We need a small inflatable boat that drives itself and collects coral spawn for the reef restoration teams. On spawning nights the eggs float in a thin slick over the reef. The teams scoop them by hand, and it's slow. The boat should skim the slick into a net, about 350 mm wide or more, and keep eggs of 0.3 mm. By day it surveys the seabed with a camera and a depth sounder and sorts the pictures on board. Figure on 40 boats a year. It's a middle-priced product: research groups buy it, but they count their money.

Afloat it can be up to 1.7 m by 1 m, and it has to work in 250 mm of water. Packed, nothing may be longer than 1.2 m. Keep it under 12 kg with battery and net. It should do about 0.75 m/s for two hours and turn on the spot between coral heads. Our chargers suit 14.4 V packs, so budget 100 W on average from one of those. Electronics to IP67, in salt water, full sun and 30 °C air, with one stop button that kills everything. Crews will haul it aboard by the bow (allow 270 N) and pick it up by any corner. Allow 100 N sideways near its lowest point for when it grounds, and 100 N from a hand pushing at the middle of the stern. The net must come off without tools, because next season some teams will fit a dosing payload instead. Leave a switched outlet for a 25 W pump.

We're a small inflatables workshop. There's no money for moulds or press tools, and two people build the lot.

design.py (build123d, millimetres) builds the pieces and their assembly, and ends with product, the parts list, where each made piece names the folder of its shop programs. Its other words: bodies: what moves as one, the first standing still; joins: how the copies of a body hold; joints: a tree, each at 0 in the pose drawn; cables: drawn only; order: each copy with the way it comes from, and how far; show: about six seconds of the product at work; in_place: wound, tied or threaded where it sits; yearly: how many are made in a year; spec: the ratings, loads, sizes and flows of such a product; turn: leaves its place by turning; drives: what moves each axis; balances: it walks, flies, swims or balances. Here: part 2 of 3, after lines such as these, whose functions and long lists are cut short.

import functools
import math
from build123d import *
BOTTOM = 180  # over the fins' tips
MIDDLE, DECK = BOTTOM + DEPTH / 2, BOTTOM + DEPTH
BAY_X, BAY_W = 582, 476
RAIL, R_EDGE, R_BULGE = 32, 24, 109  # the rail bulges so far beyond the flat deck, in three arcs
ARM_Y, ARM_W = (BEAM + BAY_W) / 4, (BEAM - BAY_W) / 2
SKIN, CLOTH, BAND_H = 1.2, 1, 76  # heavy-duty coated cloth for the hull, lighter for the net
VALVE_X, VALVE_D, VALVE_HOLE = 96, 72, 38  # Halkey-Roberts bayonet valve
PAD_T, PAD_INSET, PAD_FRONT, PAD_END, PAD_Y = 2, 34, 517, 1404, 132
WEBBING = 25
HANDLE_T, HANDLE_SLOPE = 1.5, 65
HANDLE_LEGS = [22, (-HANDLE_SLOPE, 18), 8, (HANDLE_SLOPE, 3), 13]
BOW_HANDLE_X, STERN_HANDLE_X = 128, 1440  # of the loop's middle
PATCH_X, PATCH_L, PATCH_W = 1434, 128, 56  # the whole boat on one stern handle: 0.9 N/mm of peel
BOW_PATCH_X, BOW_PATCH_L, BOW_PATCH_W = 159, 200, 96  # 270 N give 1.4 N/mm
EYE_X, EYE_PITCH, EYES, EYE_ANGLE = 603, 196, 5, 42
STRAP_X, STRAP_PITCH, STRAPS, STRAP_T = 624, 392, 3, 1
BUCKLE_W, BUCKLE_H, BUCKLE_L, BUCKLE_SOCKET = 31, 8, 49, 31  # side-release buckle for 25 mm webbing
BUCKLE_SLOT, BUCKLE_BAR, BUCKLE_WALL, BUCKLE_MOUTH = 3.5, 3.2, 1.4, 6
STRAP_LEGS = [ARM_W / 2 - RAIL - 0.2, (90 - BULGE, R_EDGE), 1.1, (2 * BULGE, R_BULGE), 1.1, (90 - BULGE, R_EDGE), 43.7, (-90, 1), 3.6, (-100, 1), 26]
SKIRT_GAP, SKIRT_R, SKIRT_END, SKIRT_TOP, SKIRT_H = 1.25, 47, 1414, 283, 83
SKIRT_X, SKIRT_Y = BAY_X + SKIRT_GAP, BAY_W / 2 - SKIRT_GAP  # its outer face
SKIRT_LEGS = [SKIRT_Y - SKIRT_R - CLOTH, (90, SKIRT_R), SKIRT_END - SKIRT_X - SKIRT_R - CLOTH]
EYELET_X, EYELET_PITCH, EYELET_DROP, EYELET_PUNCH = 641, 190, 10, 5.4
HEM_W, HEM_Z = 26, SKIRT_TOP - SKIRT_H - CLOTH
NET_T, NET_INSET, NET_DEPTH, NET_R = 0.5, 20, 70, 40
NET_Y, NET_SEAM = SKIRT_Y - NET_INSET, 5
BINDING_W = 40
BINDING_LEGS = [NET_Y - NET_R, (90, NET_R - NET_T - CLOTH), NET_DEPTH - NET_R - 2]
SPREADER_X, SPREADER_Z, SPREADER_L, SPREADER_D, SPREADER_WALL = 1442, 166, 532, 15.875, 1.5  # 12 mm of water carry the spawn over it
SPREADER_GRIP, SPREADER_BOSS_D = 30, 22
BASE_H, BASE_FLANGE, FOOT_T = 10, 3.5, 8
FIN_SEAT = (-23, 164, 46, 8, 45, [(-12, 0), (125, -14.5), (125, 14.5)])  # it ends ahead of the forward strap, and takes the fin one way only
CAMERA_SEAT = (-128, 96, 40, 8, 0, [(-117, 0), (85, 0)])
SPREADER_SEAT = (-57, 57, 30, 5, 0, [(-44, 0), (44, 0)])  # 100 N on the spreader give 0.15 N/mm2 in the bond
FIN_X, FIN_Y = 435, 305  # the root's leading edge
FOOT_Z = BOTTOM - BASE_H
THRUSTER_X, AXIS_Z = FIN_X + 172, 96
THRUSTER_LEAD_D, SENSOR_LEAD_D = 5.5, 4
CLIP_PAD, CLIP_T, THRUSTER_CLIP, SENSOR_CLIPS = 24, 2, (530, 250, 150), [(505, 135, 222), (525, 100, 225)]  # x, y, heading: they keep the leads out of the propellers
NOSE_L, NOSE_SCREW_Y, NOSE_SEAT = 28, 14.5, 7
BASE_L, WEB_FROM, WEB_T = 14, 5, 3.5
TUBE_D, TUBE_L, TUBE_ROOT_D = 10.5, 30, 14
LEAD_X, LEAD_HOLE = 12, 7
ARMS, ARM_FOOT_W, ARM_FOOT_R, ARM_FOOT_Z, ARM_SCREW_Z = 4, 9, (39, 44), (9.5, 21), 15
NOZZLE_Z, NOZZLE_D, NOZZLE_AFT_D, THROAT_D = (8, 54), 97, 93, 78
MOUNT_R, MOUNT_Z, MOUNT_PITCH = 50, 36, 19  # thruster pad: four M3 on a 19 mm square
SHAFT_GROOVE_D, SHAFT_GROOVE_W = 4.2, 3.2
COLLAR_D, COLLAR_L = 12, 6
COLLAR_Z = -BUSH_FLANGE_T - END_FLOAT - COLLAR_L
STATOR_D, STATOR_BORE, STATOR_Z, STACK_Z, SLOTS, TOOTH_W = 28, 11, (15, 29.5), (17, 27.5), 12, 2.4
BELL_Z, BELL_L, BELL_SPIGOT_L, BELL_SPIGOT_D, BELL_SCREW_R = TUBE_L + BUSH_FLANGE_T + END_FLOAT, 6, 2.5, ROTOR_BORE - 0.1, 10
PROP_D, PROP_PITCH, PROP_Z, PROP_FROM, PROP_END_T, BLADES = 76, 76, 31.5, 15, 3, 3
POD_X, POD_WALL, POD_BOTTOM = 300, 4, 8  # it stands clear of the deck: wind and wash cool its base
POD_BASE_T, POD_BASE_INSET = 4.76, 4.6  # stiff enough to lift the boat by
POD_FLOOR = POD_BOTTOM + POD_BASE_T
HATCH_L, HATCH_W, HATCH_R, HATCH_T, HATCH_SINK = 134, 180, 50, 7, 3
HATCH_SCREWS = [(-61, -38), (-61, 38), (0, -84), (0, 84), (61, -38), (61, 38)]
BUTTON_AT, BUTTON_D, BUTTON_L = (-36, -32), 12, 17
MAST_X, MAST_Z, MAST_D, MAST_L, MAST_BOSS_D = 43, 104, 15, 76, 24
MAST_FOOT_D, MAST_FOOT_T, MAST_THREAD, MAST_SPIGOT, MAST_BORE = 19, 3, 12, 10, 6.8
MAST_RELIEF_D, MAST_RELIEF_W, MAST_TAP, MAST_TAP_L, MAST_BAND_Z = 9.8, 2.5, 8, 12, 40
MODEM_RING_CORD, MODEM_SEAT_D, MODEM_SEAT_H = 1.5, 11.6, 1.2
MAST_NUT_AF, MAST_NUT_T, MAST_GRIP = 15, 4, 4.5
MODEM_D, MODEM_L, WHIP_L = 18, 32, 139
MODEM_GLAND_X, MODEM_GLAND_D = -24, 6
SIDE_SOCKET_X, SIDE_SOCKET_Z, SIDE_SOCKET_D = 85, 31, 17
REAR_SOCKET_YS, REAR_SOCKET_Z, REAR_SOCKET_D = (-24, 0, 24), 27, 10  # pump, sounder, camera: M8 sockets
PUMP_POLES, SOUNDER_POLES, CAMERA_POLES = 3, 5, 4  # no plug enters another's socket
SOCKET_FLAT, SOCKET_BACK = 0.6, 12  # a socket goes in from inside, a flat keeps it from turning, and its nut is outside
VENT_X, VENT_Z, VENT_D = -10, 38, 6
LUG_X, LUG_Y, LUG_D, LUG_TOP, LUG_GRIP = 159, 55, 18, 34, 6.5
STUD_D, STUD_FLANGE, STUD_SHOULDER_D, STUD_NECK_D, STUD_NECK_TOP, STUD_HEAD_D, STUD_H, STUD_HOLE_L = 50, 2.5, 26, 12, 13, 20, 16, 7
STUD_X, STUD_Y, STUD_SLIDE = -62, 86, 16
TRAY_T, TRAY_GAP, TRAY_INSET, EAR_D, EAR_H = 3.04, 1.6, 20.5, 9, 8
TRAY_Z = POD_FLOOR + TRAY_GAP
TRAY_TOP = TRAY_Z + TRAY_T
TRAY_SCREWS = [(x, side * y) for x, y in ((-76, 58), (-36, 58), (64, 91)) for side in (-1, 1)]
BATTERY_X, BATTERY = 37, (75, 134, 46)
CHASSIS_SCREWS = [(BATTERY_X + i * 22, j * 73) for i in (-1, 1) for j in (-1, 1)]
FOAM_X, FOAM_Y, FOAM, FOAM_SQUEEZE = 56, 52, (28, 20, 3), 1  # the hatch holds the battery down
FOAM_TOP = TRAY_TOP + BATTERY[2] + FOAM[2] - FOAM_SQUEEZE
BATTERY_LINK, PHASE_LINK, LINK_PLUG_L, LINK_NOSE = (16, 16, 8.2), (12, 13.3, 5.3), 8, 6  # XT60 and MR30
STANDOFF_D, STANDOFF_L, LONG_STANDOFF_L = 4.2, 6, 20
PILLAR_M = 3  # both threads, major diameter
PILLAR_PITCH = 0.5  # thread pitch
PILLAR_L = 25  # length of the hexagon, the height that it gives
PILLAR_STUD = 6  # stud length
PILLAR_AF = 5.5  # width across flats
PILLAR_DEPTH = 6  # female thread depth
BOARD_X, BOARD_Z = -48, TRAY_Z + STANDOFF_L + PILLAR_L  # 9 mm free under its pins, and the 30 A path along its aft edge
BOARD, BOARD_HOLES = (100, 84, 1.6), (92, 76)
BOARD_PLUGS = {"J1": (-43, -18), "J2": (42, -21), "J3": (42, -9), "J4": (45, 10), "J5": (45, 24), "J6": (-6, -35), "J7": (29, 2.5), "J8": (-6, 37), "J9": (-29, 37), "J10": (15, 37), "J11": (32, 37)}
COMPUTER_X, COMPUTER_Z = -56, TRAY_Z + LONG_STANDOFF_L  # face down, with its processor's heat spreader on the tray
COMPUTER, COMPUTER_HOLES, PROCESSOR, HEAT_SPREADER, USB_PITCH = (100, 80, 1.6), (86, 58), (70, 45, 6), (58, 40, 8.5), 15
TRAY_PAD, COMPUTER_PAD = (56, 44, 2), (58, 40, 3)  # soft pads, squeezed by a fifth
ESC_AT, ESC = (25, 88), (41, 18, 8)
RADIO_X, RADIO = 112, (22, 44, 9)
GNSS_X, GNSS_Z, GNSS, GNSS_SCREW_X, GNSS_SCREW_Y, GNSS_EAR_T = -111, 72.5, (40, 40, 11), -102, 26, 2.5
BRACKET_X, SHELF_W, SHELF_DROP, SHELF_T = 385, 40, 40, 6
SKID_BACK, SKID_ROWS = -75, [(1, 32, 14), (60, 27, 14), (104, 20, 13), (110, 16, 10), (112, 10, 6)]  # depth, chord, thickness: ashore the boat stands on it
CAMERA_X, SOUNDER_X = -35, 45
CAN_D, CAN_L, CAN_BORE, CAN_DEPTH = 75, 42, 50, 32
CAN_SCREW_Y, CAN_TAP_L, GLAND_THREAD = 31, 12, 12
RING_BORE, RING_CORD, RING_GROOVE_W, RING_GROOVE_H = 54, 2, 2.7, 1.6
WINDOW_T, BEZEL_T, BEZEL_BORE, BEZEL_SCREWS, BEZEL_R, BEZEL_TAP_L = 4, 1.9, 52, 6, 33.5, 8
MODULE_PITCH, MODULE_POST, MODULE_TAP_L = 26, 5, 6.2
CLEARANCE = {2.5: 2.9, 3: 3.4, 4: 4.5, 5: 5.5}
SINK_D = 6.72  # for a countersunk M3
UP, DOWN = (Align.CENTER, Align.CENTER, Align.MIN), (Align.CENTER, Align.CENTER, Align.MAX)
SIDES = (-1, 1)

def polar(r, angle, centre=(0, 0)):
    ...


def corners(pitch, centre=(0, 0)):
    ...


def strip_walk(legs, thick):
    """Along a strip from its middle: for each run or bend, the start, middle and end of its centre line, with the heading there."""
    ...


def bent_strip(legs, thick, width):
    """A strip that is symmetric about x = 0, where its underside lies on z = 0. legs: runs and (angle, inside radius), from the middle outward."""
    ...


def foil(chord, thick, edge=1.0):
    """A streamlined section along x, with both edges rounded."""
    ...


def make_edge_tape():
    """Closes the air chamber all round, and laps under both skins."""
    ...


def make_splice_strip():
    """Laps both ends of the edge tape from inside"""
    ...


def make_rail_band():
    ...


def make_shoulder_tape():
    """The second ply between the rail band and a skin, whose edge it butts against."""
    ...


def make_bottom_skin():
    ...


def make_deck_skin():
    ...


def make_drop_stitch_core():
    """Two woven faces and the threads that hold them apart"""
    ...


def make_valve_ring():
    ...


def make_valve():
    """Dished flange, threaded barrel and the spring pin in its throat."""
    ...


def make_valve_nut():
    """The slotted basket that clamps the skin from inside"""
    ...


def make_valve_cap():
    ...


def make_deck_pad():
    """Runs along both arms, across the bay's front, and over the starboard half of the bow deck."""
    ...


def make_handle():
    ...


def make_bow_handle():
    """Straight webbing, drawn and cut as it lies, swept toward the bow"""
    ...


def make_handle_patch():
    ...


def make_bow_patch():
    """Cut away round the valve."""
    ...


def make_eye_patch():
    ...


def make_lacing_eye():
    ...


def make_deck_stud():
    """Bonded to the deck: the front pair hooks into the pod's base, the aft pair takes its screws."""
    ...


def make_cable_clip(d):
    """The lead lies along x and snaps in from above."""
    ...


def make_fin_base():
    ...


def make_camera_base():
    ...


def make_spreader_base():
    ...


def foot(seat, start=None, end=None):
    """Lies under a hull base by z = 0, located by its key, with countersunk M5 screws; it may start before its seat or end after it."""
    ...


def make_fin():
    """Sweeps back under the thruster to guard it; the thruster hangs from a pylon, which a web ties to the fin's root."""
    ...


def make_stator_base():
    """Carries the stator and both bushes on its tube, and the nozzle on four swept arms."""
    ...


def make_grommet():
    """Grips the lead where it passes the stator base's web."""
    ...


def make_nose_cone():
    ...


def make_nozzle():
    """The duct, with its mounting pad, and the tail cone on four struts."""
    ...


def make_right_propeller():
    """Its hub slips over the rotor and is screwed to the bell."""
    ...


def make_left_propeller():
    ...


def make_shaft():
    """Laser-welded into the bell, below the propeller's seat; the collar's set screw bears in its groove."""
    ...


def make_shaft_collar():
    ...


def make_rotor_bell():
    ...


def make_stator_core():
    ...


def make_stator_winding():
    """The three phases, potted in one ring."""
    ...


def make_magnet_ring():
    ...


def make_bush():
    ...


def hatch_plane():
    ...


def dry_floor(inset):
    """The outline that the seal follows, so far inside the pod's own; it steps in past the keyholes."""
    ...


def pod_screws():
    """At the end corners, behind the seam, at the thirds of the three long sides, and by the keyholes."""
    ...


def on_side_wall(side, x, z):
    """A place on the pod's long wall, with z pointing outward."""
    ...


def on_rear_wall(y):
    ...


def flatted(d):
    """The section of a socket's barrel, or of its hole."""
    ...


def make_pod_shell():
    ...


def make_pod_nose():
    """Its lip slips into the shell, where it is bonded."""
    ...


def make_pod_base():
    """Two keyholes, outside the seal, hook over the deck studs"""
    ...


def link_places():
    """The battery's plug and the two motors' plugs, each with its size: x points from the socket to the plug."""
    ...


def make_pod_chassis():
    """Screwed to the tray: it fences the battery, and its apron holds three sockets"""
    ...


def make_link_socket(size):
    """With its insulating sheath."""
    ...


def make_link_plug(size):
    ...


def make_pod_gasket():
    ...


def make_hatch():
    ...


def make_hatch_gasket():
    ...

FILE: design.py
def make_antenna_mast():
    """Hollow, for the antenna's lead."""
    with BuildPart() as mast:
        Cylinder(MAST_D / 2, MAST_L, align=UP)
        Cylinder(MAST_FOOT_D / 2, MAST_FOOT_T, align=UP)
        Cylinder(MAST_RELIEF_D / 2, MAST_RELIEF_W, align=DOWN)
        with Locations((0, 0, -MAST_RELIEF_W)):
            Cylinder(MAST_THREAD / 2, MAST_SPIGOT - MAST_RELIEF_W, align=DOWN)
        chamfer(mast.edges().group_by(Axis.Z)[0], 1)
        chamfer(mast.edges().group_by(Axis.Z)[-1], 0.5)
        with Locations((0, 0, MAST_L)):
            CounterBoreHole(MAST_BORE / 2, MAST_TAP / 2, MAST_TAP_L)
            Hole(MODEM_SEAT_D / 2, MODEM_SEAT_H)
    return mast.part


def make_mast_band():
    with BuildPart() as band:
        Cylinder(MAST_D / 2 + 1, 7, align=UP)
        Hole(MAST_D / 2 - 0.25)
    return band.part


def make_wifi_modem():
    """Screws into the mast, and passes the radio's lead on to the whip."""
    with BuildPart() as modem:
        Cylinder(MODEM_D / 2, MODEM_L - 8, align=UP)
        with Locations((0, 0, MODEM_L - 8)):
            Cone(MODEM_D / 2, 6, 8, align=UP)
        Cylinder(MAST_TAP / 2, MAST_TAP_L - 2, align=DOWN)
        with Locations((0, 0, MODEM_L)):
            Hole(3, 7)
    return modem.part


def make_whip_antenna():
    with BuildPart() as whip:
        Cone(5.5, 2.5, WHIP_L, align=UP)
        fillet(whip.edges().group_by(Axis.Z)[-1], 2)
        Cylinder(3, 6, align=DOWN)
    return whip.part


def board_spots():
    """The control board lies across the pod."""
    return corners(BOARD_HOLES[::-1], (BOARD_X, 0))


def computer_spots():
    return corners(COMPUTER_HOLES, (COMPUTER_X, 0))


def make_tray():
    """Carries boards and battery, and spreads their heat"""
    with BuildPart() as tray:
        extrude(dry_floor(TRAY_INSET), amount=TRAY_T, dir=(0, 0, 1))
        with Locations(*[Location((x, y, 0), (180, 0, 0)) for x, y in TRAY_SCREWS + CHASSIS_SCREWS]):
            CounterSinkHole(CLEARANCE[3] / 2, SINK_D / 2, counter_sink_angle=90)
        with Locations(*board_spots(), *computer_spots()):
            Hole(STANDOFF_D / 2)
    return tray.part


def make_gap_pad(size):
    with BuildPart() as pad:
        Box(*size, align=UP)
    return pad.part


def make_battery_foam():
    with BuildPart() as foam:
        with BuildSketch():
            RectangleRounded(*FOAM[:2], 3)
        extrude(amount=FOAM[2])
    return foam.part


def make_control_board():
    with BuildPart() as board:
        with BuildSketch():
            Rectangle(*BOARD[:2])
            with Locations(*corners(BOARD_HOLES)):
                Circle(1.6, mode=Mode.SUBTRACT)
        extrude(amount=BOARD[2])
    return board.part


def block(size, radius):
    with BuildPart() as case:
        with BuildSketch():
            RectangleRounded(*size[:2], radius)
        extrude(amount=size[2])
        fillet(case.edges().group_by(Axis.Z)[-1], radius / 2)
    return case.part


def make_battery():
    return block(BATTERY, 6)


def make_radio():
    return block(RADIO, 2)


def make_speed_controller():
    with BuildPart() as controller:
        add(block(ESC, 2))
        with Locations((0, 0, ESC[2])), GridLocations(0, 3, 1, 4):  # fins
            Box(ESC[0], 1.4, 3, mode=Mode.SUBTRACT)
    return controller.part


def make_computer():
    with BuildPart() as computer:
        with BuildSketch():
            RectangleRounded(*COMPUTER[:2], 3)
            with Locations(*corners(COMPUTER_HOLES)):
                Circle(1.6, mode=Mode.SUBTRACT)
        extrude(amount=COMPUTER[2])
        with Locations((0, 0, COMPUTER[2])):
            Box(*PROCESSOR, align=UP)
        with Locations((0, 8 - COMPUTER[1] / 2, COMPUTER[2])), GridLocations(USB_PITCH, 0, 2, 1):  # USB sockets
            Box(14, 16, 13, align=UP)
        with Locations((0, COMPUTER[1] / 2 - 4, COMPUTER[2])):  # angled header
            Box(51, 8, 5, align=UP)
    return computer.part


def make_heat_spreader():
    with BuildPart() as spreader:
        Box(*HEAT_SPREADER, align=UP)
    return spreader.part


def make_gnss_receiver():
    ears = GNSS_SCREW_X - GNSS_X
    with BuildPart() as receiver:
        with Locations((0, 0, 3 - GNSS[2])):
            add(block(GNSS, 5))
        with BuildSketch():
            with Locations((ears, 0)):
                SlotCenterToCenter(2 * GNSS_SCREW_Y, 10, rotation=90)
        extrude(amount=-GNSS_EAR_T)
        with Locations(*[(ears, side * GNSS_SCREW_Y) for side in SIDES]):
            Hole(CLEARANCE[3] / 2)
    return receiver.part


def turned(*profile):
    """A bought round part from its outline, as (radius, z)."""
    with BuildPart() as part:
        with BuildSketch(Plane.XZ):
            Polygon(*profile, align=None)
        revolve(axis=Axis.Z)
    return part.part


def panel_socket(d, flange_d, proud):
    """Its flange seals on the inside of the wall, whose outside is z = 0."""
    with BuildPart() as socket:
        extrude(Plane.XY.offset(proud) * flatted(d), amount=-proud - SOCKET_BACK)
        with Locations((0, 0, -POD_WALL)):
            Cylinder(flange_d / 2, 3, align=DOWN)
    return socket.part


def make_thruster_socket():
    return panel_socket(SIDE_SOCKET_D, 23, 12)


def make_thruster_plug():
    r = SIDE_SOCKET_D / 2
    return turned((r, 3.5), (11.5, 3.5), (11.5, 21), (9, 23), (8.5, 36), (7.5, 37), (7.5, 47), (5.5, 52), (3.1, 52), (3.1, 40), (0, 40), (0, 12), (r, 12))


def make_rear_socket(poles):
    with BuildPart() as socket:
        add(panel_socket(REAR_SOCKET_D, 13, 3))
        with Locations((0, 0, 3)):
            Hole(4, 7)
        with Locations((0, 0, -4)), PolarLocations(1.8, poles):
            Hole(0.5, 4)
    return socket.part


def make_rear_plug():
    return turned((0, -3.5), (4, -3.5), (4, 3), (6, 3), (6, 12), (5, 13), (5, 26), (3.5, 32), (2.1, 32), (2.1, 24), (0, 24))


def make_socket_cap():
    return turned((0, -3.5), (4, -3.5), (4, 3), (6, 3), (6, 9), (5, 10), (0, 10))


def make_vent():
    return turned((0, -7), (VENT_D / 2, -7), (VENT_D / 2, 0), (4.5, 0), (4.5, 2), (3.5, 3), (0, 3))


def make_modem_gland():
    r = MODEM_GLAND_D / 2
    return turned((1, -11), (r, -11), (r, 0), (4.5, 0), (4.5, 2), (4, 2), (4, 6), (2.5, 8), (1, 8))


def make_stop_button():
    r = BUTTON_D / 2
    return turned((0, -BUTTON_L), (r - 1, -BUTTON_L), (r - 1, -12), (r, -12), (r, 0), (9, 0), (9, 1.5), (7.5, 3), (5, 3), (5, 4.5), (0, 4.5))


# ---------------------------------------------------------------- camera and sounder

def make_camera_bracket():
    """The shelf hangs between a strut and the skid, which ends 15 below the bezel's screws."""
    with BuildPart() as bracket:
        add(foot(CAMERA_SEAT))
        extrude(Pos((CAMERA_X + SOUNDER_X) / 2, 0, -1) * foil(44, 16, 2), amount=SHELF_DROP, dir=(0, 0, -1))
        loft([Pos(SKID_BACK - chord / 2, 0, -depth) * foil(chord, thick, 2) for depth, chord, thick in SKID_ROWS], ruled=True)
        with BuildSketch(Plane.XY.offset(-SHELF_DROP)) as shelf:
            with Locations((CAMERA_X, 0)):
                Circle(CAN_D / 2)
            with Locations((SOUNDER_X / 2 - 10, 0)):
                SlotCenterToCenter(SOUNDER_X + 20, SHELF_W)
            fillet(shelf.vertices().filter_by_position(Axis.X, CAMERA_X, 1), 20)
            with Locations((SKID_BACK, 0)):
                SlotOverall(48, SHELF_W / 2)
            with Locations((CAMERA_X, 0)):
                Circle(11, mode=Mode.SUBTRACT)
            with Locations(*[(CAMERA_X, side * CAN_SCREW_Y) for side in SIDES]):
                Circle(CLEARANCE[4] / 2, mode=Mode.SUBTRACT)
            with Locations((SOUNDER_X, 0)):
                Circle(5.3, mode=Mode.SUBTRACT)
        extrude(amount=-SHELF_T)
    return bracket.part


def make_camera_housing():
    """A cup that opens downward, at z = 0."""
    with BuildPart() as housing:
        Cylinder(CAN_D / 2, CAN_L, align=UP)
        Cylinder(CAN_BORE / 2, CAN_DEPTH, align=UP, mode=Mode.SUBTRACT)
        chamfer(housing.edges().filter_by(GeomType.CIRCLE).group_by(SortBy.RADIUS)[-1], 0.5)
        Hole(GLAND_THREAD / 2)
        with BuildSketch():
            Circle((RING_BORE + RING_CORD + RING_GROOVE_W) / 2)
            Circle((RING_BORE + RING_CORD - RING_GROOVE_W) / 2, mode=Mode.SUBTRACT)
        extrude(amount=RING_GROOVE_H, mode=Mode.SUBTRACT)
        with PolarLocations(BEZEL_R, BEZEL_SCREWS):
            Cylinder(1.5, BEZEL_TAP_L, align=UP, mode=Mode.SUBTRACT)
            Cylinder(1.25, BEZEL_TAP_L + 2, align=UP, mode=Mode.SUBTRACT)
        with Locations(*[(x, y, CAN_DEPTH) for x, y in corners((MODULE_PITCH, MODULE_PITCH))]):
            Cylinder(1.25, MODULE_TAP_L, align=UP, mode=Mode.SUBTRACT)
            Cylinder(1.025, MODULE_TAP_L + 1.5, align=UP, mode=Mode.SUBTRACT)
        with Locations(*[(0, side * CAN_SCREW_Y, CAN_L) for side in SIDES]):
            Cylinder(2, CAN_TAP_L, align=DOWN, mode=Mode.SUBTRACT)
            Cylinder(1.65, CAN_TAP_L + 2.5, align=DOWN, mode=Mode.SUBTRACT)
    return housing.part


def port_plate(thick, bore=0):
    with BuildPart() as plate:
        Cylinder(CAN_D / 2, thick, align=UP)
        with PolarLocations(BEZEL_R, BEZEL_SCREWS):
            Hole(CLEARANCE[3] / 2)
        if bore:
            Hole(bore / 2)
    return plate.part


def make_camera_window():
    return port_plate(WINDOW_T)


def make_camera_bezel():
    return port_plate(BEZEL_T, BEZEL_BORE)


def make_camera_module():
    """A board camera on four posts, looking down"""
    with BuildPart() as module:
        with Locations((0, 0, -MODULE_POST)):
            Box(32, 32, 1.6, align=DOWN)
            Box(17, 17, 10, align=DOWN)
            Cylinder(7, 23, align=DOWN)
        with Locations(*corners((MODULE_PITCH, MODULE_PITCH))):
            Cylinder(2.5, MODULE_POST, align=DOWN)
            Hole(CLEARANCE[2.5] / 2)
    return module.part


def make_sounder():
    return turned((0, -48), (14, -48), (17, -45), (17, 0), (5, 0), (5, 15), (2.1, 15), (2.1, 5), (0, 5))


def make_gland():
    with BuildPart() as gland:
        add(turned((2.1, -8), (6, -8), (6, 5.5), (8.3, 5.5), (8.3, 16), (6, 22), (2.1, 22)))
        add(make_nut(4.2, 15, 3.5))
    return gland.part


# ---------------------------------------------------------------- net

def make_strap():
    return bent_strip(STRAP_LEGS, STRAP_T, WEBBING)


def make_buckle_socket():
    deep = BUCKLE_SOCKET - 1.6 * BUCKLE_BAR - BUCKLE_SLOT
    with BuildPart() as socket:
        with BuildSketch():
            RectangleRounded(BUCKLE_SOCKET, BUCKLE_W, 3, align=(Align.MAX, Align.CENTER))
            with Locations(*[(-13.4, side * 19.2) for side in SIDES]):  # bays where fingers reach the prongs
                Ellipse(6.9, 8.4, mode=Mode.SUBTRACT)
        extrude(amount=BUCKLE_H)
        with BuildSketch(Plane.XZ):
            Polygon((0, 0), (0, BUCKLE_H), (-15.7, BUCKLE_H), (-BUCKLE_SOCKET, 5.8), (-BUCKLE_SOCKET, 2.2), (-15.7, 0), align=None)
        extrude(amount=BUCKLE_W, both=True, mode=Mode.INTERSECT)
        with Locations((-deep / 2, 0, BUCKLE_H / 2)):
            Box(deep, 26, BUCKLE_H - 2 * BUCKLE_WALL, mode=Mode.SUBTRACT)
        with Locations((-BUCKLE_MOUTH - 7, 0, BUCKLE_H / 2)):
            Box(14, BUCKLE_W + 1, BUCKLE_H - 2 * BUCKLE_WALL, mode=Mode.SUBTRACT)
        with Locations((BUCKLE_BAR + BUCKLE_SLOT / 2 - BUCKLE_SOCKET, 0)):
            Box(BUCKLE_SLOT, WEBBING + 1, 3 * BUCKLE_H, mode=Mode.SUBTRACT)
    return socket.part


def make_buckle_plug():
    end = BUCKLE_L - BUCKLE_SOCKET
    with BuildPart() as plug:
        with BuildSketch(Plane.XY.offset(BUCKLE_WALL + 0.2)):
            Polygon((1, 10), (1, 12.8), (-BUCKLE_MOUTH - 0.2, 12.8), (-BUCKLE_MOUTH - 0.2, BUCKLE_W / 2), (-13.7, 14.6), (-21, 7.4), (-21, 5.3), (-13.7, 10), align=None)
            mirror(about=Plane.XZ)
            with Locations((-8, 0)):
                Rectangle(18, 3.7)
        extrude(amount=BUCKLE_H - 2 * BUCKLE_WALL - 0.4, dir=(0, 0, 1))
        with BuildSketch(Plane.XZ):
            Polygon((0.1, 0), (3.6, 0), (end, 2.4), (end, 5.6), (3.6, BUCKLE_H), (0.1, BUCKLE_H), align=None)
        extrude(amount=BUCKLE_W / 2, both=True)
        fillet(plug.edges().group_by(Axis.X)[-1].filter_by(Axis.Z), 3)
        with Locations(*[(end - BUCKLE_BAR - BUCKLE_SLOT / 2 - k * (BUCKLE_BAR + BUCKLE_SLOT), 0) for k in (0, 1)]):
            Box(BUCKLE_SLOT, WEBBING + 1, 3 * BUCKLE_H, mode=Mode.SUBTRACT)
    return plug.part


def eyelet_xs():
    return [EYELET_X + k * EYELET_PITCH for k in range(EYES)]


def make_net_skirt():
    """Lines the bay, so that no spawn is lost under the arms."""
    with BuildPart() as skirt:
        add(bent_strip(SKIRT_LEGS, CLOTH, SKIRT_H))
        with Locations(*[Location((0, SKIRT_H / 2 - EYELET_DROP, x - SKIRT_X), (0, 90, 0)) for x in eyelet_xs()]):
            Hole(EYELET_PUNCH / 2)
    return skirt.part


def bay_outline(inset):
    """The skirt's outline, so far inside it, from x = 0 at its front."""
    with BuildSketch() as outline:
        with Locations((inset, 0)):
            Rectangle(SKIRT_END - SKIRT_X - inset, 2 * (SKIRT_Y - inset), align=(Align.MIN, Align.CENTER))
        fillet(outline.vertices().group_by(Axis.X)[0], SKIRT_R + CLOTH)
    return outline.sketch


def make_net_hem():
    with BuildPart() as hem:
        with BuildSketch():
            add(bay_outline(0))
            add(bay_outline(HEM_W), mode=Mode.SUBTRACT)
        extrude(amount=CLOTH)
    return hem.part


def net_trough(inset, above=0, beyond=0):
    """The room that the net takes, so far inside its outer face; open at the top and astern."""
    with BuildPart() as trough:
        with Locations((NET_INSET + inset, 0, above)):
            Box(SKIRT_END - SKIRT_X - NET_INSET - inset + beyond, 2 * (NET_Y - inset), NET_DEPTH - inset + above, align=(Align.MIN, Align.CENTER, Align.MAX))
        fillet(trough.edges().group_by(Axis.X)[0].filter_by(Axis.Z), SKIRT_R + CLOTH - inset)
        fillet(trough.edges().group_by(Axis.Z)[0].sort_by(Axis.X)[:-1], NET_R - inset)
    return trough.part


def make_net():
    with BuildPart() as net:
        add(net_trough(0))
        with Locations((NET_INSET - NET_SEAM, 0)):  # seam allowance, sewn under the hem
            Box(SKIRT_END - SKIRT_X - NET_INSET + NET_SEAM, 2 * (NET_Y + NET_SEAM), NET_T, align=(Align.MIN, Align.CENTER, Align.MAX))
        add(net_trough(NET_T, 1, 1), mode=Mode.SUBTRACT)
    return net.part


def make_mouth_binding():
    return bent_strip(BINDING_LEGS, CLOTH, BINDING_W)


def make_spreader():
    """Keeps the arms apart and leads when the boat skims; a hand's 100 N at its middle gives 60 N/mm2."""
    with BuildPart() as tube:
        Cylinder(SPREADER_D / 2, SPREADER_L)
        Hole(SPREADER_D / 2 - SPREADER_WALL)
    return tube.part


def make_spreader_socket():
    """Screwed to a base under the arm, so that the spreader comes off for packing; the spreader lies toward -x."""
    end, r = SPREADER_L / 2 - ARM_Y, SPREADER_BOSS_D / 2
    axis = Plane.YZ.offset(end).shift_origin((end, 0, SPREADER_Z - FOOT_Z))
    with BuildPart() as socket:
        with Locations(axis):
            Cone(r, FOOT_T / 2 - 1, 18, align=UP)
            Cylinder(r, SPREADER_GRIP, align=DOWN)
        with Locations((SPREADER_SEAT[0] - 1, 0)):  # clear of the base
            Box(SPREADER_GRIP, 2 * r, r, align=(Align.MIN, Align.CENTER, Align.MIN), mode=Mode.SUBTRACT)
        add(foot(SPREADER_SEAT, start=end - SPREADER_GRIP + 4))
        with Locations(axis):
            Cylinder(SPREADER_D / 2 + 0.25, SPREADER_GRIP, align=DOWN, mode=Mode.SUBTRACT)
        chamfer(socket.edges().group_by(Axis.X)[0].filter_by(GeomType.CIRCLE).sort_by(SortBy.RADIUS)[0], 0.5)
    return socket.part


def make_eyelet():
    """Drawn set, with its washer."""
    return turned((2.5, -1.6), (3.4, -1.6), (4.75, -1.2), (4.75, -CLOTH), (2.7, -CLOTH), (2.7, 0), (4.75, 0), (4.2, 0.9), (3.1, 1.1), (2.5, 0.5))


# ---------------------------------------------------------------- standard parts

def screw(d, length, head, socket):
    """A socket screw from its head's outline, as (radius, z)."""
    with BuildPart() as part:
        add(turned((0, -length), (0.4 * d, -length), (d / 2, 0.1 * d - length), *head, (0, head[-1][1])))
        with BuildSketch(Plane.XY.offset(head[-1][1])):
            RegularPolygon(socket / 2, 6, major_radius=False)
        extrude(amount=-0.4 * d, mode=Mode.SUBTRACT)
    return part.part


def make_cap_screw(d, length):
    r = {2.5: 2.25, 3: 2.75, 4: 3.5}[d]
    return screw(d, length, [(d / 2, 0), (r, 0), (r, 0.9 * d), (r - 0.1 * d, d)], {2.5: 2, 3: 2.5, 4: 3}[d])


def make_countersunk_screw(d, length):
    return screw(d, length, [(d / 2, -0.62 * d), (1.12 * d, 0)], {3: 2, 5: 3}[d])


def make_button_screw(length):
    return screw(3, length, [(1.5, 0), (2.85, 0), (2.85, 0.3), (2.3, 1.1), (1.3, 1.65)], 2)


def make_set_screw():
    return screw(3, 4, [(1.5, 0)], 1.5)


def make_insert(d, length):
    return turned((d / 2, -length), (d / 2 + 0.5, -length), (d / 2 + 0.5, 0), (d / 2, 0))


def make_standoff(length):
    return turned((1.5, 0), (STANDOFF_D / 2, 0), (STANDOFF_D / 2, length), (1.5, length))


def make_pillar_standoff():
    up, down = (Align.CENTER, Align.CENTER, Align.MIN), (Align.CENTER, Align.CENTER, Align.MAX)
    with BuildPart() as standoff:
        Cylinder(0.59 * PILLAR_AF, PILLAR_L, align=up)
        chamfer(standoff.edges().filter_by(GeomType.CIRCLE), 0.08 * PILLAR_AF)  # turned ends, which cut the hexagon's corners
        with BuildSketch():
            RegularPolygon(PILLAR_AF / 2, 6, major_radius=False, rotation=30)
        extrude(amount=PILLAR_L, mode=Mode.INTERSECT)
        with Locations((0, 0, PILLAR_L)):
            Cylinder(PILLAR_M / 2, PILLAR_DEPTH, align=down, mode=Mode.SUBTRACT)  # female thread, at its major diameter
        Cylinder(PILLAR_M / 2 - 0.65 * PILLAR_PITCH, 1.5 * PILLAR_PITCH, align=down)  # undercut
        with Locations((0, 0, -1.5 * PILLAR_PITCH)):
            Cylinder(PILLAR_M / 2, PILLAR_STUD - 1.5 * PILLAR_PITCH, align=down)  # stud
        chamfer(standoff.edges().group_by(Axis.Z)[0], 0.6 * PILLAR_PITCH)
    return standoff.part


def make_nut(d, flats, thick):
    with BuildPart() as nut:
        with BuildSketch():
            RegularPolygon(flats / 2, 6, major_radius=False)
            Circle(d / 2, mode=Mode.SUBTRACT)
        extrude(amount=thick)
    return nut.part


def make_o_ring(bore, cord=RING_CORD):
    with BuildPart() as ring:
        Torus((bore + cord) / 2, cord / 2)
    return ring.part


# ---------------------------------------------------------------- places

FLIP = Rot(180, 0, 0)
POD = Pos(POD_X, 0, DECK)
HATCH = POD * hatch_plane().location
MAST = POD * Pos(MAST_X, 0, MAST_Z)
BRACKET = Pos(BRACKET_X, 0, FOOT_Z)
CAN = BRACKET * Pos(CAMERA_X, 0, -SHELF_DROP - SHELF_T - CAN_L)
SOUNDER = BRACKET * Pos(SOUNDER_X, 0, -SHELF_DROP - SHELF_T)
THRUSTERS = [Plane((THRUSTER_X, side * FIN_Y, AXIS_Z), x_dir=(0, 0, 1), z_dir=(1, 0, 0)).location for side in SIDES]
ARM_TIPS = [thruster * Rot(0, 0, k * 360 / ARMS) * Pos(0, 0, ARM_SCREW_Z) * Rot(0, 90, 0) for thruster in THRUSTERS for k in range(ARMS)]
MOUNTS = [thruster * Pos(MOUNT_R, y, z) * Rot(0, 90, 0) for thruster in THRUSTERS for y, z in corners((MOUNT_PITCH, MOUNT_PITCH), (0, MOUNT_Z))]
NOSE_HOLES = [thruster * Pos(0, side * NOSE_SCREW_Y) * FLIP for thruster in THRUSTERS for side in SIDES]
FINS = [Pos(FIN_X, side * FIN_Y, FOOT_Z) for side in SIDES]
SPREADER_FEET = [Pos(SPREADER_X, side * ARM_Y, FOOT_Z) * Rot(0, 0, side * 90) for side in SIDES]
SEATS = {"Fin base-1": (FINS[0], FIN_SEAT), "Fin base-2": (FINS[1], FIN_SEAT), "Camera base-1": (BRACKET, CAMERA_SEAT),
         "Spreader base-1": (SPREADER_FEET[0], SPREADER_SEAT), "Spreader base-2": (SPREADER_FEET[1], SPREADER_SEAT)}
FOOT_HOLES = [place * Pos(*spot) * FLIP for place, seat in SEATS.values() for spot in seat[-1]]
ON_HULL = Pos(0, 0, BASE_H) * FLIP
HANDLE_RISE = SKIN + HANDLE_T / 2 - strip_walk(HANDLE_LEGS, HANDLE_T)[-1][-1][0][1]
STUDS = [POD * Pos(x, side * y) for x, y in ((STUD_X, STUD_Y), (LUG_X, LUG_Y)) for side in SIDES]
STRAP_PLACES = [Pos(STRAP_X + k * STRAP_PITCH, side * ARM_Y) * Rot(0, 0, side * 90) for side in SIDES for k in range(STRAPS)]
BUCKLES = [place * Pos(BUCKLE_SOCKET - BUCKLE_L / 2, 0, DECK + PAD_T) for place in STRAP_PLACES]
EYE_PLACES = [Pos(EYE_X + k * EYE_PITCH, side * (BAY_W / 2 + RAIL), DECK - R_EDGE) * Rot(side * (90 - EYE_ANGLE), 0, 0) * Pos(0, 0, R_EDGE + SKIN) for side in SIDES for k in range(EYES)]
EYELETS = [Pos(x, side * (SKIRT_Y - CLOTH), SKIRT_TOP - EYELET_DROP) * Rot(side * 90, 0, 0) for side in SIDES for x in eyelet_xs()]
SIDE_SOCKETS = [POD * on_side_wall(side, SIDE_SOCKET_X, SIDE_SOCKET_Z) for side in SIDES]
REAR_SOCKETS = [POD * on_rear_wall(y) for y in REAR_SOCKET_YS]
VENT = POD * on_side_wall(-1, VENT_X, VENT_Z)
BUTTON = HATCH * Pos(*BUTTON_AT, HATCH_T)
POD_HOLES = [POD * Pos(x, y, POD_FLOOR) * FLIP for x, y in pod_screws()]
GNSS_HOLES = [POD * Pos(GNSS_SCREW_X, side * GNSS_SCREW_Y, GNSS_Z) * FLIP for side in SIDES]
TRAY_HOLES = [POD * Pos(x, y, TRAY_TOP) * FLIP for x, y in TRAY_SCREWS]
CHASSIS_HOLES = [POD * Pos(x, y, TRAY_TOP) * FLIP for x, y in CHASSIS_SCREWS]
SHELL_HOLES = POD_HOLES + GNSS_HOLES + TRAY_HOLES
ON_BOARD = Pos(BOARD_X, 0, BOARD_Z) * Rot(0, 0, 90)
ON_COMPUTER = Pos(COMPUTER_X, 0, COMPUTER_Z + COMPUTER[2]) * FLIP
LINKS = [place for place, _ in link_places()]
THRUSTER_CLIP_PLACES = [Pos(THRUSTER_CLIP[0], side * THRUSTER_CLIP[1], BOTTOM) * Rot(0, 0, side * THRUSTER_CLIP[2]) * FLIP for side in SIDES]
SENSOR_CLIP_PLACES = [Pos(x, y, BOTTOM) * Rot(0, 0, heading) * FLIP for x, y, heading in SENSOR_CLIPS]
MODEM_GLAND = HATCH * Pos(MODEM_GLAND_X, 0, HATCH_T)
BEHIND_WALL = Pos(0, 0, -POD_WALL) * FLIP

if __name__ == "__main__":
    handle, patch, eye_patch, eye, stud, fin_base, fin = make_handle(), make_handle_patch(), make_eye_patch(), make_lacing_eye(), make_deck_stud(), make_fin_base(), make_fin()
    stator_base, nose_cone, nozzle, shaft, collar, bell = make_stator_base(), make_nose_cone(), make_nozzle(), make_shaft(), make_shaft_collar(), make_rotor_bell()
    core, winding, magnets, bush, grommet, controller = make_stator_core(), make_stator_winding(), make_magnet_ring(), make_bush(), make_grommet(), make_speed_controller()
    strap, buckle_socket, buckle_plug, eyelet, spreader_socket = make_strap(), make_buckle_socket(), make_buckle_plug(), make_eyelet(), make_spreader_socket()
    thruster_socket, thruster_nut, thruster_plug = make_thruster_socket(), make_nut(SIDE_SOCKET_D, 21, 3), make_thruster_plug()
    rear_nut, phase_socket, phase_plug = make_nut(REAR_SOCKET_D, 12, 2.5), make_link_socket(PHASE_LINK), make_link_plug(PHASE_LINK)
    standoff, long_standoff, pillar, foam, spreader_base = make_standoff(STANDOFF_L), make_standoff(LONG_STANDOFF_L), make_pillar_standoff(), make_battery_foam(), make_spreader_base()
    insert_3x4, insert_3x6, insert_4x6, insert_5x8 = make_insert(3, 4), make_insert(3, 6), make_insert(4, 6), make_insert(5, 8)
    sunk_3x8, sunk_5x16 = make_countersunk_screw(3, 8), make_countersunk_screw(5, 16)
    button_3x6, button_3x8, set_screw = make_button_screw(6), make_button_screw(8), make_set_screw()
    cap_25x12, cap_3x12, cap_3x16, cap_4x12, cap_4x16 = make_cap_screw(2.5, 12), make_cap_screw(3, 12), make_cap_screw(3, 16), make_cap_screw(4, 12), make_cap_screw(4, 16)

    shoulder_tape, thruster_clip, sensor_clip, tray_pad = make_shoulder_tape(), make_cable_clip(THRUSTER_LEAD_D), make_cable_clip(SENSOR_LEAD_D), make_gap_pad(TRAY_PAD)
    assembly = Compound(children=[
        Pos(0, 0, BOTTOM) * make_bottom_skin(),  # Bottom skin-1
        Pos(0, 0, MIDDLE) * make_edge_tape(),  # Edge tape-1
        Pos(BAY_X - 2 * SKIN, 0, MIDDLE) * Rot(0, -90, 0) * make_splice_strip(),  # Splice strip-1
        Pos(0, 0, BOTTOM + SKIN) * make_drop_stitch_core(),  # Drop-stitch core-1
        Pos(0, 0, DECK - SKIN) * make_deck_skin(),  # Deck skin-1
        Pos(0, 0, MIDDLE) * make_rail_band(),  # Rail band-1
        *[Pos(0, 0, MIDDLE) * turn * shoulder_tape for turn in (Rot(), FLIP)],  # Shoulder tape
        Pos(VALVE_X, 0, DECK - 2 * SKIN) * make_valve_ring(),  # Valve ring-1
        Pos(VALVE_X, 0, DECK) * make_valve(),  # Valve-1
        Pos(VALVE_X, 0, DECK - 2 * SKIN) * make_valve_nut(),  # Valve nut-1
        Pos(VALVE_X, 0, DECK + 1) * make_valve_cap(),  # Valve cap-1
        Pos(0, 0, DECK) * make_deck_pad(),  # Deck pad-1
        Pos(BOW_PATCH_X, 0, DECK) * make_bow_patch(),  # Bow patch-1
        Pos(BOW_HANDLE_X, 0, DECK + HANDLE_RISE) * Rot(0, 0, 90) * make_bow_handle(),  # Bow handle-1
        *[Pos(PATCH_X, side * ARM_Y, DECK) * Rot(0, 0, 90) * patch for side in SIDES],  # Handle patch
        *[Pos(STERN_HANDLE_X, side * ARM_Y, DECK + HANDLE_RISE) * Rot(0, 0, 90) * handle for side in SIDES],  # Handle
        *[place * Pos(0, 0, -SKIN) * Rot(0, 0, 90) * eye_patch for place in EYE_PLACES],  # Eye patch
        *[place * eye for place in EYE_PLACES],  # Lacing eye
        *[place * stud for place in STUDS],  # Deck stud
        *[place * Pos(0, 0, STUD_H) * insert_4x6 for place in STUDS[2:]],  # Stud insert
        *[place * ON_HULL * fin_base for place in FINS],  # Fin base
        BRACKET * ON_HULL * make_camera_base(),  # Camera base-1
        *[place * ON_HULL * spreader_base for place in SPREADER_FEET],  # Spreader base
        *[place * thruster_clip for place in THRUSTER_CLIP_PLACES],  # Thruster lead clip
        *[place * sensor_clip for place in SENSOR_CLIP_PLACES],  # Sensor lead clip
        *[place * insert_5x8 for place in FOOT_HOLES],  # Base insert
        *[place * Pos(0, 0, FOOT_T) * sunk_5x16 for place in FOOT_HOLES],  # Foot screw
        *[place * fin for place in FINS],  # Fin
        *[place * stator_base for place in THRUSTERS],  # Stator base
        *[place * Pos(LEAD_X, 0, WEB_FROM) * grommet for place in THRUSTERS],  # Lead grommet
        *[place * FLIP * bush for place in THRUSTERS],  # Front bush
        *[place * Pos(0, 0, TUBE_L) * bush for place in THRUSTERS],  # Rear bush
        *[place * core for place in THRUSTERS],  # Stator core
        *[place * winding for place in THRUSTERS],  # Stator winding
        *[place * shaft for place in THRUSTERS],  # Shaft
        *[place * Pos(0, 0, BELL_Z) * bell for place in THRUSTERS],  # Rotor bell
        *[place * magnets for place in THRUSTERS],  # Magnet ring
        *[place * Pos(0, 0, COLLAR_Z) * collar for place in THRUSTERS],  # Shaft collar
        *[place * Pos(SHAFT_GROOVE_D / 2 + 4, 0, COLLAR_Z + COLLAR_L / 2) * Rot(0, 90, 0) * set_screw for place in THRUSTERS],  # Collar screw
        THRUSTERS[0] * make_left_propeller(),  # Left propeller-1
        THRUSTERS[1] * make_right_propeller(),  # Right propeller-1
        *[place * Pos(side * BELL_SCREW_R, 0, BELL_Z + BELL_L + PROP_END_T) * sunk_3x8 for place in THRUSTERS for side in SIDES],  # Propeller screw
        *[place * nozzle for place in THRUSTERS],  # Nozzle
        *[place * Pos(0, 0, ARM_FOOT_R[1]) * insert_3x4 for place in ARM_TIPS],  # Arm insert
        *[place * Pos(0, 0, NOZZLE_D / 2 - 0.5) * sunk_3x8 for place in ARM_TIPS],  # Arm screw
        *[place * nose_cone for place in THRUSTERS],  # Nose cone
        *[place * insert_3x6 for place in NOSE_HOLES],  # Nose insert
        *[place * Pos(0, 0, NOSE_SEAT) * cap_3x12 for place in NOSE_HOLES],  # Nose screw
        *[place * insert_3x6 for place in MOUNTS],  # Mount insert
        *[place * Pos(0, 0, 11) * cap_3x16 for place in MOUNTS],  # Mount screw
        BRACKET * make_camera_bracket(),  # Camera bracket-1
        CAN * make_camera_housing(),  # Camera housing-1
        CAN * Pos(0, 0, CAN_L) * make_gland(),  # Camera gland-1
        CAN * Pos(0, 0, CAN_DEPTH) * make_camera_module(),  # Camera module-1
        *[CAN * Pos(x, y, CAN_DEPTH - MODULE_POST - 1.6) * FLIP * cap_25x12 for x, y in corners((MODULE_PITCH, MODULE_PITCH))],  # Module screw
        CAN * Pos(0, 0, RING_GROOVE_H / 2) * make_o_ring(RING_BORE),  # Window O-ring-1
        CAN * FLIP * make_camera_window(),  # Camera window-1
        CAN * FLIP * Pos(0, 0, WINDOW_T) * make_camera_bezel(),  # Camera bezel-1
        *[CAN * FLIP * Pos(*polar(BEZEL_R, k * 360 / BEZEL_SCREWS), WINDOW_T + BEZEL_T) * cap_3x12 for k in range(BEZEL_SCREWS)],  # Bezel screw
        *[CAN * Pos(0, side * CAN_SCREW_Y, CAN_L + SHELF_T) * cap_4x16 for side in SIDES],  # Housing screw
        SOUNDER * make_sounder(),  # Sounder-1
        SOUNDER * Pos(0, 0, SHELF_T) * make_nut(10, 16, 5),  # Sounder nut-1
        POD * Pos(0, 0, POD_BOTTOM) * make_pod_base(),  # Pod base-1
        POD * make_pod_chassis(),  # Pod chassis-1
        *[place * insert_3x4 for place in CHASSIS_HOLES],  # Floor insert
        *[place * Pos(0, 0, TRAY_T) * sunk_3x8 for place in CHASSIS_HOLES],  # Chassis screw
        *[POD * Pos(x, 0, POD_FLOOR) * tray_pad for x in (COMPUTER_X, BATTERY_X)],  # Tray pad
        POD * Pos(COMPUTER_X, 0, TRAY_TOP) * make_gap_pad(COMPUTER_PAD),  # Computer pad-1
        POD * Pos(0, 0, TRAY_Z) * make_tray(),  # Tray-1
        *[place * Pos(0, 0, TRAY_T) * sunk_3x8 for place in TRAY_HOLES],  # Tray screw
        *[POD * Pos(x, y, TRAY_Z) * standoff for x, y in board_spots()],  # Standoff
        *[POD * Pos(x, y, TRAY_Z) * long_standoff for x, y in computer_spots()],  # Long standoff
        *[POD * Pos(x, y, TRAY_Z + STANDOFF_L) * pillar for x, y in board_spots()],  # Board pillar
        POD * ON_BOARD * make_control_board(),  # Control board-1
        POD * ON_COMPUTER * make_computer(),  # Computer-1
        POD * ON_COMPUTER * Pos(0, 0, COMPUTER[2] + PROCESSOR[2]) * make_heat_spreader(),  # Heat sink-1
        *[POD * Pos(x, y, COMPUTER_Z + COMPUTER[2]) * button_3x6 for x, y in computer_spots()],  # Board screw
        *[POD * Pos(x, y, BOARD_Z + BOARD[2]) * button_3x6 for x, y in board_spots()],  # Board screw
        *[POD * Pos(ESC_AT[0], side * ESC_AT[1], TRAY_TOP) * controller for side in SIDES],  # Speed controller
        *[POD * place * phase_socket for place in LINKS[1:]],  # Phase socket
        *[POD * place * phase_plug for place in LINKS[1:]],  # Phase plug
        POD * Pos(RADIO_X, 0, TRAY_TOP) * make_radio(),  # Radio-1
        POD * Pos(BATTERY_X, 0, TRAY_TOP) * make_battery(),  # Battery-1
        POD * LINKS[0] * make_link_socket(BATTERY_LINK),  # Battery socket-1
        POD * LINKS[0] * make_link_plug(BATTERY_LINK),  # Battery plug-1
        *[POD * Pos(FOAM_X, side * FOAM_Y, FOAM_TOP - FOAM[2]) * foam for side in SIDES],  # Battery foam
        POD * make_pod_shell(),  # Pod shell-1
        POD * make_pod_nose(),  # Pod nose-1
        POD * Pos(0, 0, POD_FLOOR) * make_pod_gasket(),  # Pod gasket-1
        *[place * insert_3x4 for place in SHELL_HOLES],  # Shell insert
        *[place * Pos(0, 0, POD_BASE_T) * sunk_3x8 for place in POD_HOLES],  # Pod screw
        POD * Pos(GNSS_X, 0, GNSS_Z) * make_gnss_receiver(),  # GNSS receiver-1
        *[place * Pos(0, 0, GNSS_EAR_T) * button_3x6 for place in GNSS_HOLES],  # Receiver screw
        *[place * thruster_socket for place in SIDE_SOCKETS],  # Thruster socket
        *[place * thruster_nut for place in SIDE_SOCKETS],  # Thruster socket nut
        *[place * thruster_plug for place in SIDE_SOCKETS],  # Thruster plug
        REAR_SOCKETS[0] * make_rear_socket(PUMP_POLES),  # Pump socket-1
        REAR_SOCKETS[1] * make_rear_socket(SOUNDER_POLES),  # Sounder socket-1
        REAR_SOCKETS[2] * make_rear_socket(CAMERA_POLES),  # Camera socket-1
        *[place * rear_nut for place in REAR_SOCKETS],  # Rear socket nut
        REAR_SOCKETS[1] * make_rear_plug(),  # Sounder plug-1
        REAR_SOCKETS[2] * make_rear_plug(),  # Camera plug-1
        REAR_SOCKETS[0] * make_socket_cap(),  # Socket cap-1
        VENT * make_vent(),  # Vent-1
        VENT * BEHIND_WALL * make_nut(VENT_D, 10, 3),  # Vent nut-1
        *[place * Pos(0, 0, STUD_H + LUG_GRIP) * cap_4x12 for place in STUDS[2:]],  # Lug screw
        HATCH * make_hatch(),  # Hatch-1
        HATCH * make_hatch_gasket(),  # Hatch gasket-1
        *[HATCH * Pos(*spot) * insert_3x4 for spot in HATCH_SCREWS],  # Hatch insert
        *[HATCH * Pos(*spot, HATCH_T - HATCH_SINK) * button_3x8 for spot in HATCH_SCREWS],  # Hatch screw
        BUTTON * make_stop_button(),  # Stop button-1
        BUTTON * Pos(0, 0, -HATCH_T) * FLIP * make_nut(BUTTON_D, 14, 3),  # Button nut-1
        MAST * Pos(0, 0, -RING_GROOVE_H / 2) * make_o_ring(MAST_THREAD + 1),  # Mast O-ring-1
        MAST * make_antenna_mast(),  # Antenna mast-1
        MAST * Pos(0, 0, -MAST_GRIP - MAST_NUT_T) * Rot(0, 0, 30) * make_nut(MAST_THREAD, MAST_NUT_AF, MAST_NUT_T),  # Mast nut-1
        MAST * Pos(0, 0, MAST_BAND_Z) * make_mast_band(),  # Mast band-1
        MODEM_GLAND * make_modem_gland(),  # Modem gland-1
        MODEM_GLAND * Pos(0, 0, -HATCH_T) * FLIP * make_nut(MODEM_GLAND_D, 9, 3),  # Modem gland nut-1
        MAST * Pos(0, 0, MAST_L - MODEM_SEAT_H / 2) * make_o_ring(MAST_TAP, MODEM_RING_CORD),  # Modem O-ring-1
        MAST * Pos(0, 0, MAST_L) * make_wifi_modem(),  # Wi-Fi modem-1
        MAST * Pos(0, 0, MAST_L + MODEM_L) * make_whip_antenna(),  # Whip antenna-1
        *[place * Pos(0, 0, BOTTOM - STRAP_T) * strap for place in STRAP_PLACES],  # Strap
        *[place * buckle_socket for place in BUCKLES],  # Buckle socket
        *[place * buckle_plug for place in BUCKLES],  # Buckle plug
        Plane((SKIRT_X, 0, SKIRT_TOP - SKIRT_H / 2), x_dir=(0, 1, 0), z_dir=(1, 0, 0)).location * make_net_skirt(),  # Net skirt-1
        *[place * eyelet for place in EYELETS],  # Eyelet
        Pos(SKIRT_X, 0, HEM_Z) * make_net_hem(),  # Net hem-1
        Pos(SKIRT_X, 0, HEM_Z) * make_net(),  # Net-1
        Pos(SKIRT_END - BINDING_W / 2, 0, HEM_Z - NET_DEPTH + NET_T) * Rot(0, 0, 90) * make_mouth_binding(),  # Mouth binding-1
        Pos(SPREADER_X, 0, SPREADER_Z) * Rot(90, 0, 0) * make_spreader(),  # Spreader-1
        *[place * spreader_socket for place in SPREADER_FEET],  # Spreader socket
    ])


# ---------------------------------------------------------------- product

def made(folder, material, finish, **more):
    return {"folder": folder, "material": material, "finish": finish, **more}


def bought(name, material, finish, grams, *threads):
    return {"bought": name, "material": material, "finish": finish, "grams": grams, **({"threads": list(threads)} if threads else {})}


def stainless(name):
    return {"bought": name, "material": "stainless steel 316", "finish": "stainless steel"}


def thread(male, d, pitch, z0, z1, at=(0, 0)):
    return {"male": male, "d": d, "pitch": pitch, "from": [*at, z0], "to": [*at, z1]}


def copies(name, last, first=1):
    return [f"{name}-{k}" for k in range(first, last + 1)]


def share(name, each, k):
    """The copies that belong to thruster k."""
    return copies(name, each * k, each * (k - 1) + 1)


def on_seat(name, base):
    """The screws or inserts of that hull base."""
    hosts = [host for host, (_, seat) in SEATS.items() for _ in seat[-1]]
    return [f"{name}-{k}" for k, host in enumerate(hosts, 1) if host == base]


def put(names, way=None, travel=60):
    return {"put": [names] if isinstance(names, str) else names, **({"from": list(way), "travel": travel} if way else {})}


def way_of(place):
    return tuple(Plane(place).z_dir)


def at(place, x=0, y=0, z=0):
    return tuple((place * Pos(x, y, z)).position)


def headed(points):
    """Each point with its heading, which it may bring as three more numbers."""
    spots = [Vector(*p[:3]) for p in points]
    chords = [(b - a).normalized() for a, b in zip(spots, spots[1:])]
    ways = [Vector(*p[3:]) if len(p) > 3 else before + after for p, before, after in zip(points, chords[:1] + chords, chords + chords[-1:])]
    return [(spot, way.normalized()) for spot, way in zip(spots, ways)]


def lead(d, finish, *points):
    """A cable through points of the hull's frame."""
    return {"d": d, "finish": finish, "through": [["hull", list(spot), list(way)] for spot, way in headed(points)]}


def pod_lead(d, finish, *points):
    return lead(d, finish, *[(*at(POD, *p[:3]), *p[3:]) for p in points])


def pod_wires(d, finishes, pitch, *points):
    """Wires that run side by side."""
    run = headed(points)
    across = [Vector(ABOVE).cross(way) for _, way in run]
    across = [(v if v.length > 0.1 else across[k - 1 if k else 1]).normalized() for k, v in enumerate(across)]
    return [pod_lead(d, finish, *[(*(spot + v * pitch * (k - (len(finishes) - 1) / 2)), *way) for (spot, way), v in zip(run, across)]) for k, finish in enumerate(finishes)]


def on_board(plug, way, up=7):
    """Into or out of a connector of the control board."""
    return *at(ON_BOARD, *BOARD_PLUGS[plug], BOARD[2] + up), *way


def on_controller(side, end, dy=0):
    """Into a speed controller's forward end (-1), or out of its aft end (1)."""
    return ESC_AT[0] + end * ESC[0] / 2, side * (ESC_AT[1] + dy), TRAY_TOP + ESC[2] / 2, 1, 0, 0


def on_link(k, end, way=1):
    """At the back of a socket (-1) or its plug (1), heading from socket to plug or, with way -1, the other way."""
    place, (long, _, high) = link_places()[k]
    return *at(place, LINK_PLUG_L if end > 0 else -long, 0, high / 2), *(way * Plane(place).x_dir)


def on_computer(dx, side, way):
    """At a socket in the computer's starboard (1) or port (-1) edge."""
    return COMPUTER_X + dx, side * COMPUTER[1] / 2, COMPUTER_Z - 3, 0, way, 0


def on_radio(side, way):
    return RADIO_X, side * RADIO[1] / 2, TRAY_TOP + RADIO[2] / 2, 0, way, 0


def behind_socket(k):
    return *at(on_rear_wall(REAR_SOCKET_YS[k]), z=-SOCKET_BACK), -1, 0, 0


def plugged(k, z):
    return *at(REAR_SOCKETS[k], z=z), 1, 0, 0


def down_corner(dx, dy, side=1):
    return [(CORNER[0] + dx, side * (CORNER[1] + dy), z, *BELOW) for z in (SKIRT_TOP - 5, HEM_Z - 5)]


def clipped(place, d):
    return [(*at(place, x, 0, CLIP_T + d / 2), *Plane(place).x_dir) for x in (-7, 7)]


def thruster_lead(k, *over_deck):
    """From the plug over the deck, down the bay's corner, under the arm and into the nose cone."""
    side = SIDES[k]
    return lead(THRUSTER_LEAD_D, BLACK_RUBBER, (*at(SIDE_SOCKETS[k], z=40), *way_of(SIDE_SOCKETS[k])), (*at(SIDE_SOCKETS[k], z=54), *way_of(SIDE_SOCKETS[k])), *over_deck,
                *down_corner(0, 0, side), (576, side * 231, 172), *clipped(THRUSTER_CLIP_PLACES[k], THRUSTER_LEAD_D), (510, side * 268, 158), (528, side * 283, 131), (564, side * 292, 115),
                (*at(THRUSTERS[k], LEAD_X + 2, 0, -14), 1, side * 0.2, 0), (*at(THRUSTERS[k], LEAD_X, 0, -2), 1, 0, 0), (*at(THRUSTERS[k], LEAD_X, 0, STATOR_Z[0]), 1, 0, 0))


def thruster_steps(k):
    aft, fore = (1, 0, 0), (-1, 0, 0)
    return {"group": f"thruster {k}", "steps": [
        put(f"Stator base-{k}"), put(share("Nose insert", 2, k), fore, 20),
        *[put(f"Arm insert-{n + 1}", way_of(ARM_TIPS[n]), 20) for n in range(ARMS * (k - 1), ARMS * k)],
        put(f"Lead grommet-{k}", fore, 20), put(f"Front bush-{k}", fore, 20), put(f"Rear bush-{k}", aft, 20), put([f"Stator core-{k}", f"Stator winding-{k}"], aft, 30),
        {"group": f"rotor {k}", "steps": [put(f"Rotor bell-{k}"), put(f"Shaft-{k}", aft, 60), put(f"Magnet ring-{k}", fore, 60)]},
        put(f"@rotor {k}", aft, 60), put(f"Shaft collar-{k}", fore, 20), put(f"Collar screw-{k}", ABOVE, 30),
        put(PROPELLERS[k - 1], aft, 40), put(share("Propeller screw", 2, k), aft, 20),
        {"group": f"nozzle {k}", "steps": [put(f"Nozzle-{k}"), put(share("Mount insert", 4, k), ABOVE, 20)]},
        put(f"@nozzle {k}", aft, 60),
        *[put(f"Arm screw-{n + 1}", way_of(ARM_TIPS[n]), 20) for n in range(ARMS * (k - 1), ARMS * k)],
        put(f"Nose cone-{k}", fore, 30), put(share("Nose screw", 2, k), fore, 40)]}


def fin_steps(k):
    return [{"group": f"fin {k}", "steps": [put(f"Fin-{k}"), thruster_steps(k), put(f"@thruster {k}", (1, 0, 0), 160), put(share("Mount screw", 4, k), ABOVE, 40)]},
            put(f"@fin {k}", BELOW, 30), put(on_seat("Foot screw", f"Fin base-{k}"), BELOW, 30)]


def from_inside(names, place, travel):
    """Up into the pod's open shell, then out to a place in its wall."""
    return {"put": names, "path": [list(-travel * Vector(way_of(place))), [0, 0, -60]]}


def fitting(names, nut, place):
    """A part that goes through the hatch from outside, and its nut from inside."""
    return [put(names, way_of(place), 40), put(nut, way_of(place * FLIP), 20)]


def handle_steps(handle, patch):
    """A handle is sewn to its patch before that is bonded: no stitch pierces the deck."""
    return [{"group": handle, "steps": [put(patch), put(handle, ABOVE, 20)]}, put(f"@{handle}", ABOVE, 20)]


def rear_socket_unit(coding, poles):
    return bought(f"sealed panel socket M8 {coding}, {poles} poles, rear mount, 3 A, IP67", "brass, nickel plated", "nickel", 7, thread(True, REAR_SOCKET_D, 0.75, 3, -POD_WALL), thread(False, 8, 1, 3, -4))


def rear_plug_unit(coding, poles):
    return bought(f"sealed cable plug M8 {coding}, {poles} poles, keyed, 3 A, IP67", "PA6", BLACK, 6, thread(True, 8, 1, 3, -3.5))


ABOVE, BELOW = (0, 0, 1), (0, 0, -1)
YELLOW, POD_YELLOW, BLACK, WHITE, BLACK_RUBBER = "#f4b21a plastic", "#f2b428 paint", "black plastic", "white plastic", "black rubber"
RED_RUBBER, GREY_RUBBER = "red rubber", "grey rubber"
POLE_COLOURS, PHASE_COLOURS = (RED_RUBBER, BLACK_RUBBER), ("blue rubber", "green rubber", "white rubber")
HANDLES = [("Bow handle-1", "Bow patch-1"), ("Handle-1", "Handle patch-1"), ("Handle-2", "Handle patch-2")]
PROPELLERS = ["Left propeller-1", "Right propeller-1"]
CLIPS = copies("Thruster lead clip", 2) + copies("Sensor lead clip", 2)
CORNER = (BAY_X + 10, BAY_W / 2 - 10)  # the gap between the hull and the skirt's corner
VALVE_UNIT, STATOR_UNIT, COMPUTER_UNIT = "Halkey-Roberts inflation valve with nut and cap", "brushless outrunner motor stator 28 x 10, 490 rpm/V, potted, 15 A", "GPU computer 5 V 10 W with heat spreader"
SOCKET_UNIT, VENT_UNIT = "sealed panel socket 17 mm, 3 poles, rear mount, 20 A, IP68", "membrane vent M6, IP68"
BATTERY_LINK_UNIT, PHASE_LINK_UNIT = "XT60 connector, plug and socket with sheaths, 2 poles, 30 A", "MR30 connector, plug and socket with sheaths, 3 poles, 15 A"
BUTTON_UNIT, SOUNDER_UNIT, BUCKLE_UNIT = "latching stop button switch 12 mm, 24 V 2 A, IP67", "depth sounder 115 kHz, 5 V 0.5 W", "side-release buckle 25 mm, acetal, white"
GLAND_UNIT = "cable gland M6 for 2 mm cable, with seal, IP68"
BUSH = bought("flanged plain bush 5 x 7 x 5, flange 11, PPS, for use under water", "filled PPS with solid lubricant", "dark grey plastic", 0.25)

product = {
    "name": "Inflatable autonomous surface vessel",
    "yearly": 40,
    "pieces": {
        "Bottom skin": made("bottom_skin", "fabric", YELLOW),
        "Edge tape": made("edge_tape", "fabric", YELLOW),
        "Splice strip": made("splice_strip", "fabric", YELLOW),
        "Drop-stitch core": bought("drop-stitch cloth 120 mm, cut to shape", "polyester fabric", "light grey plastic", 620),
        "Deck skin": made("deck_skin", "fabric", YELLOW),
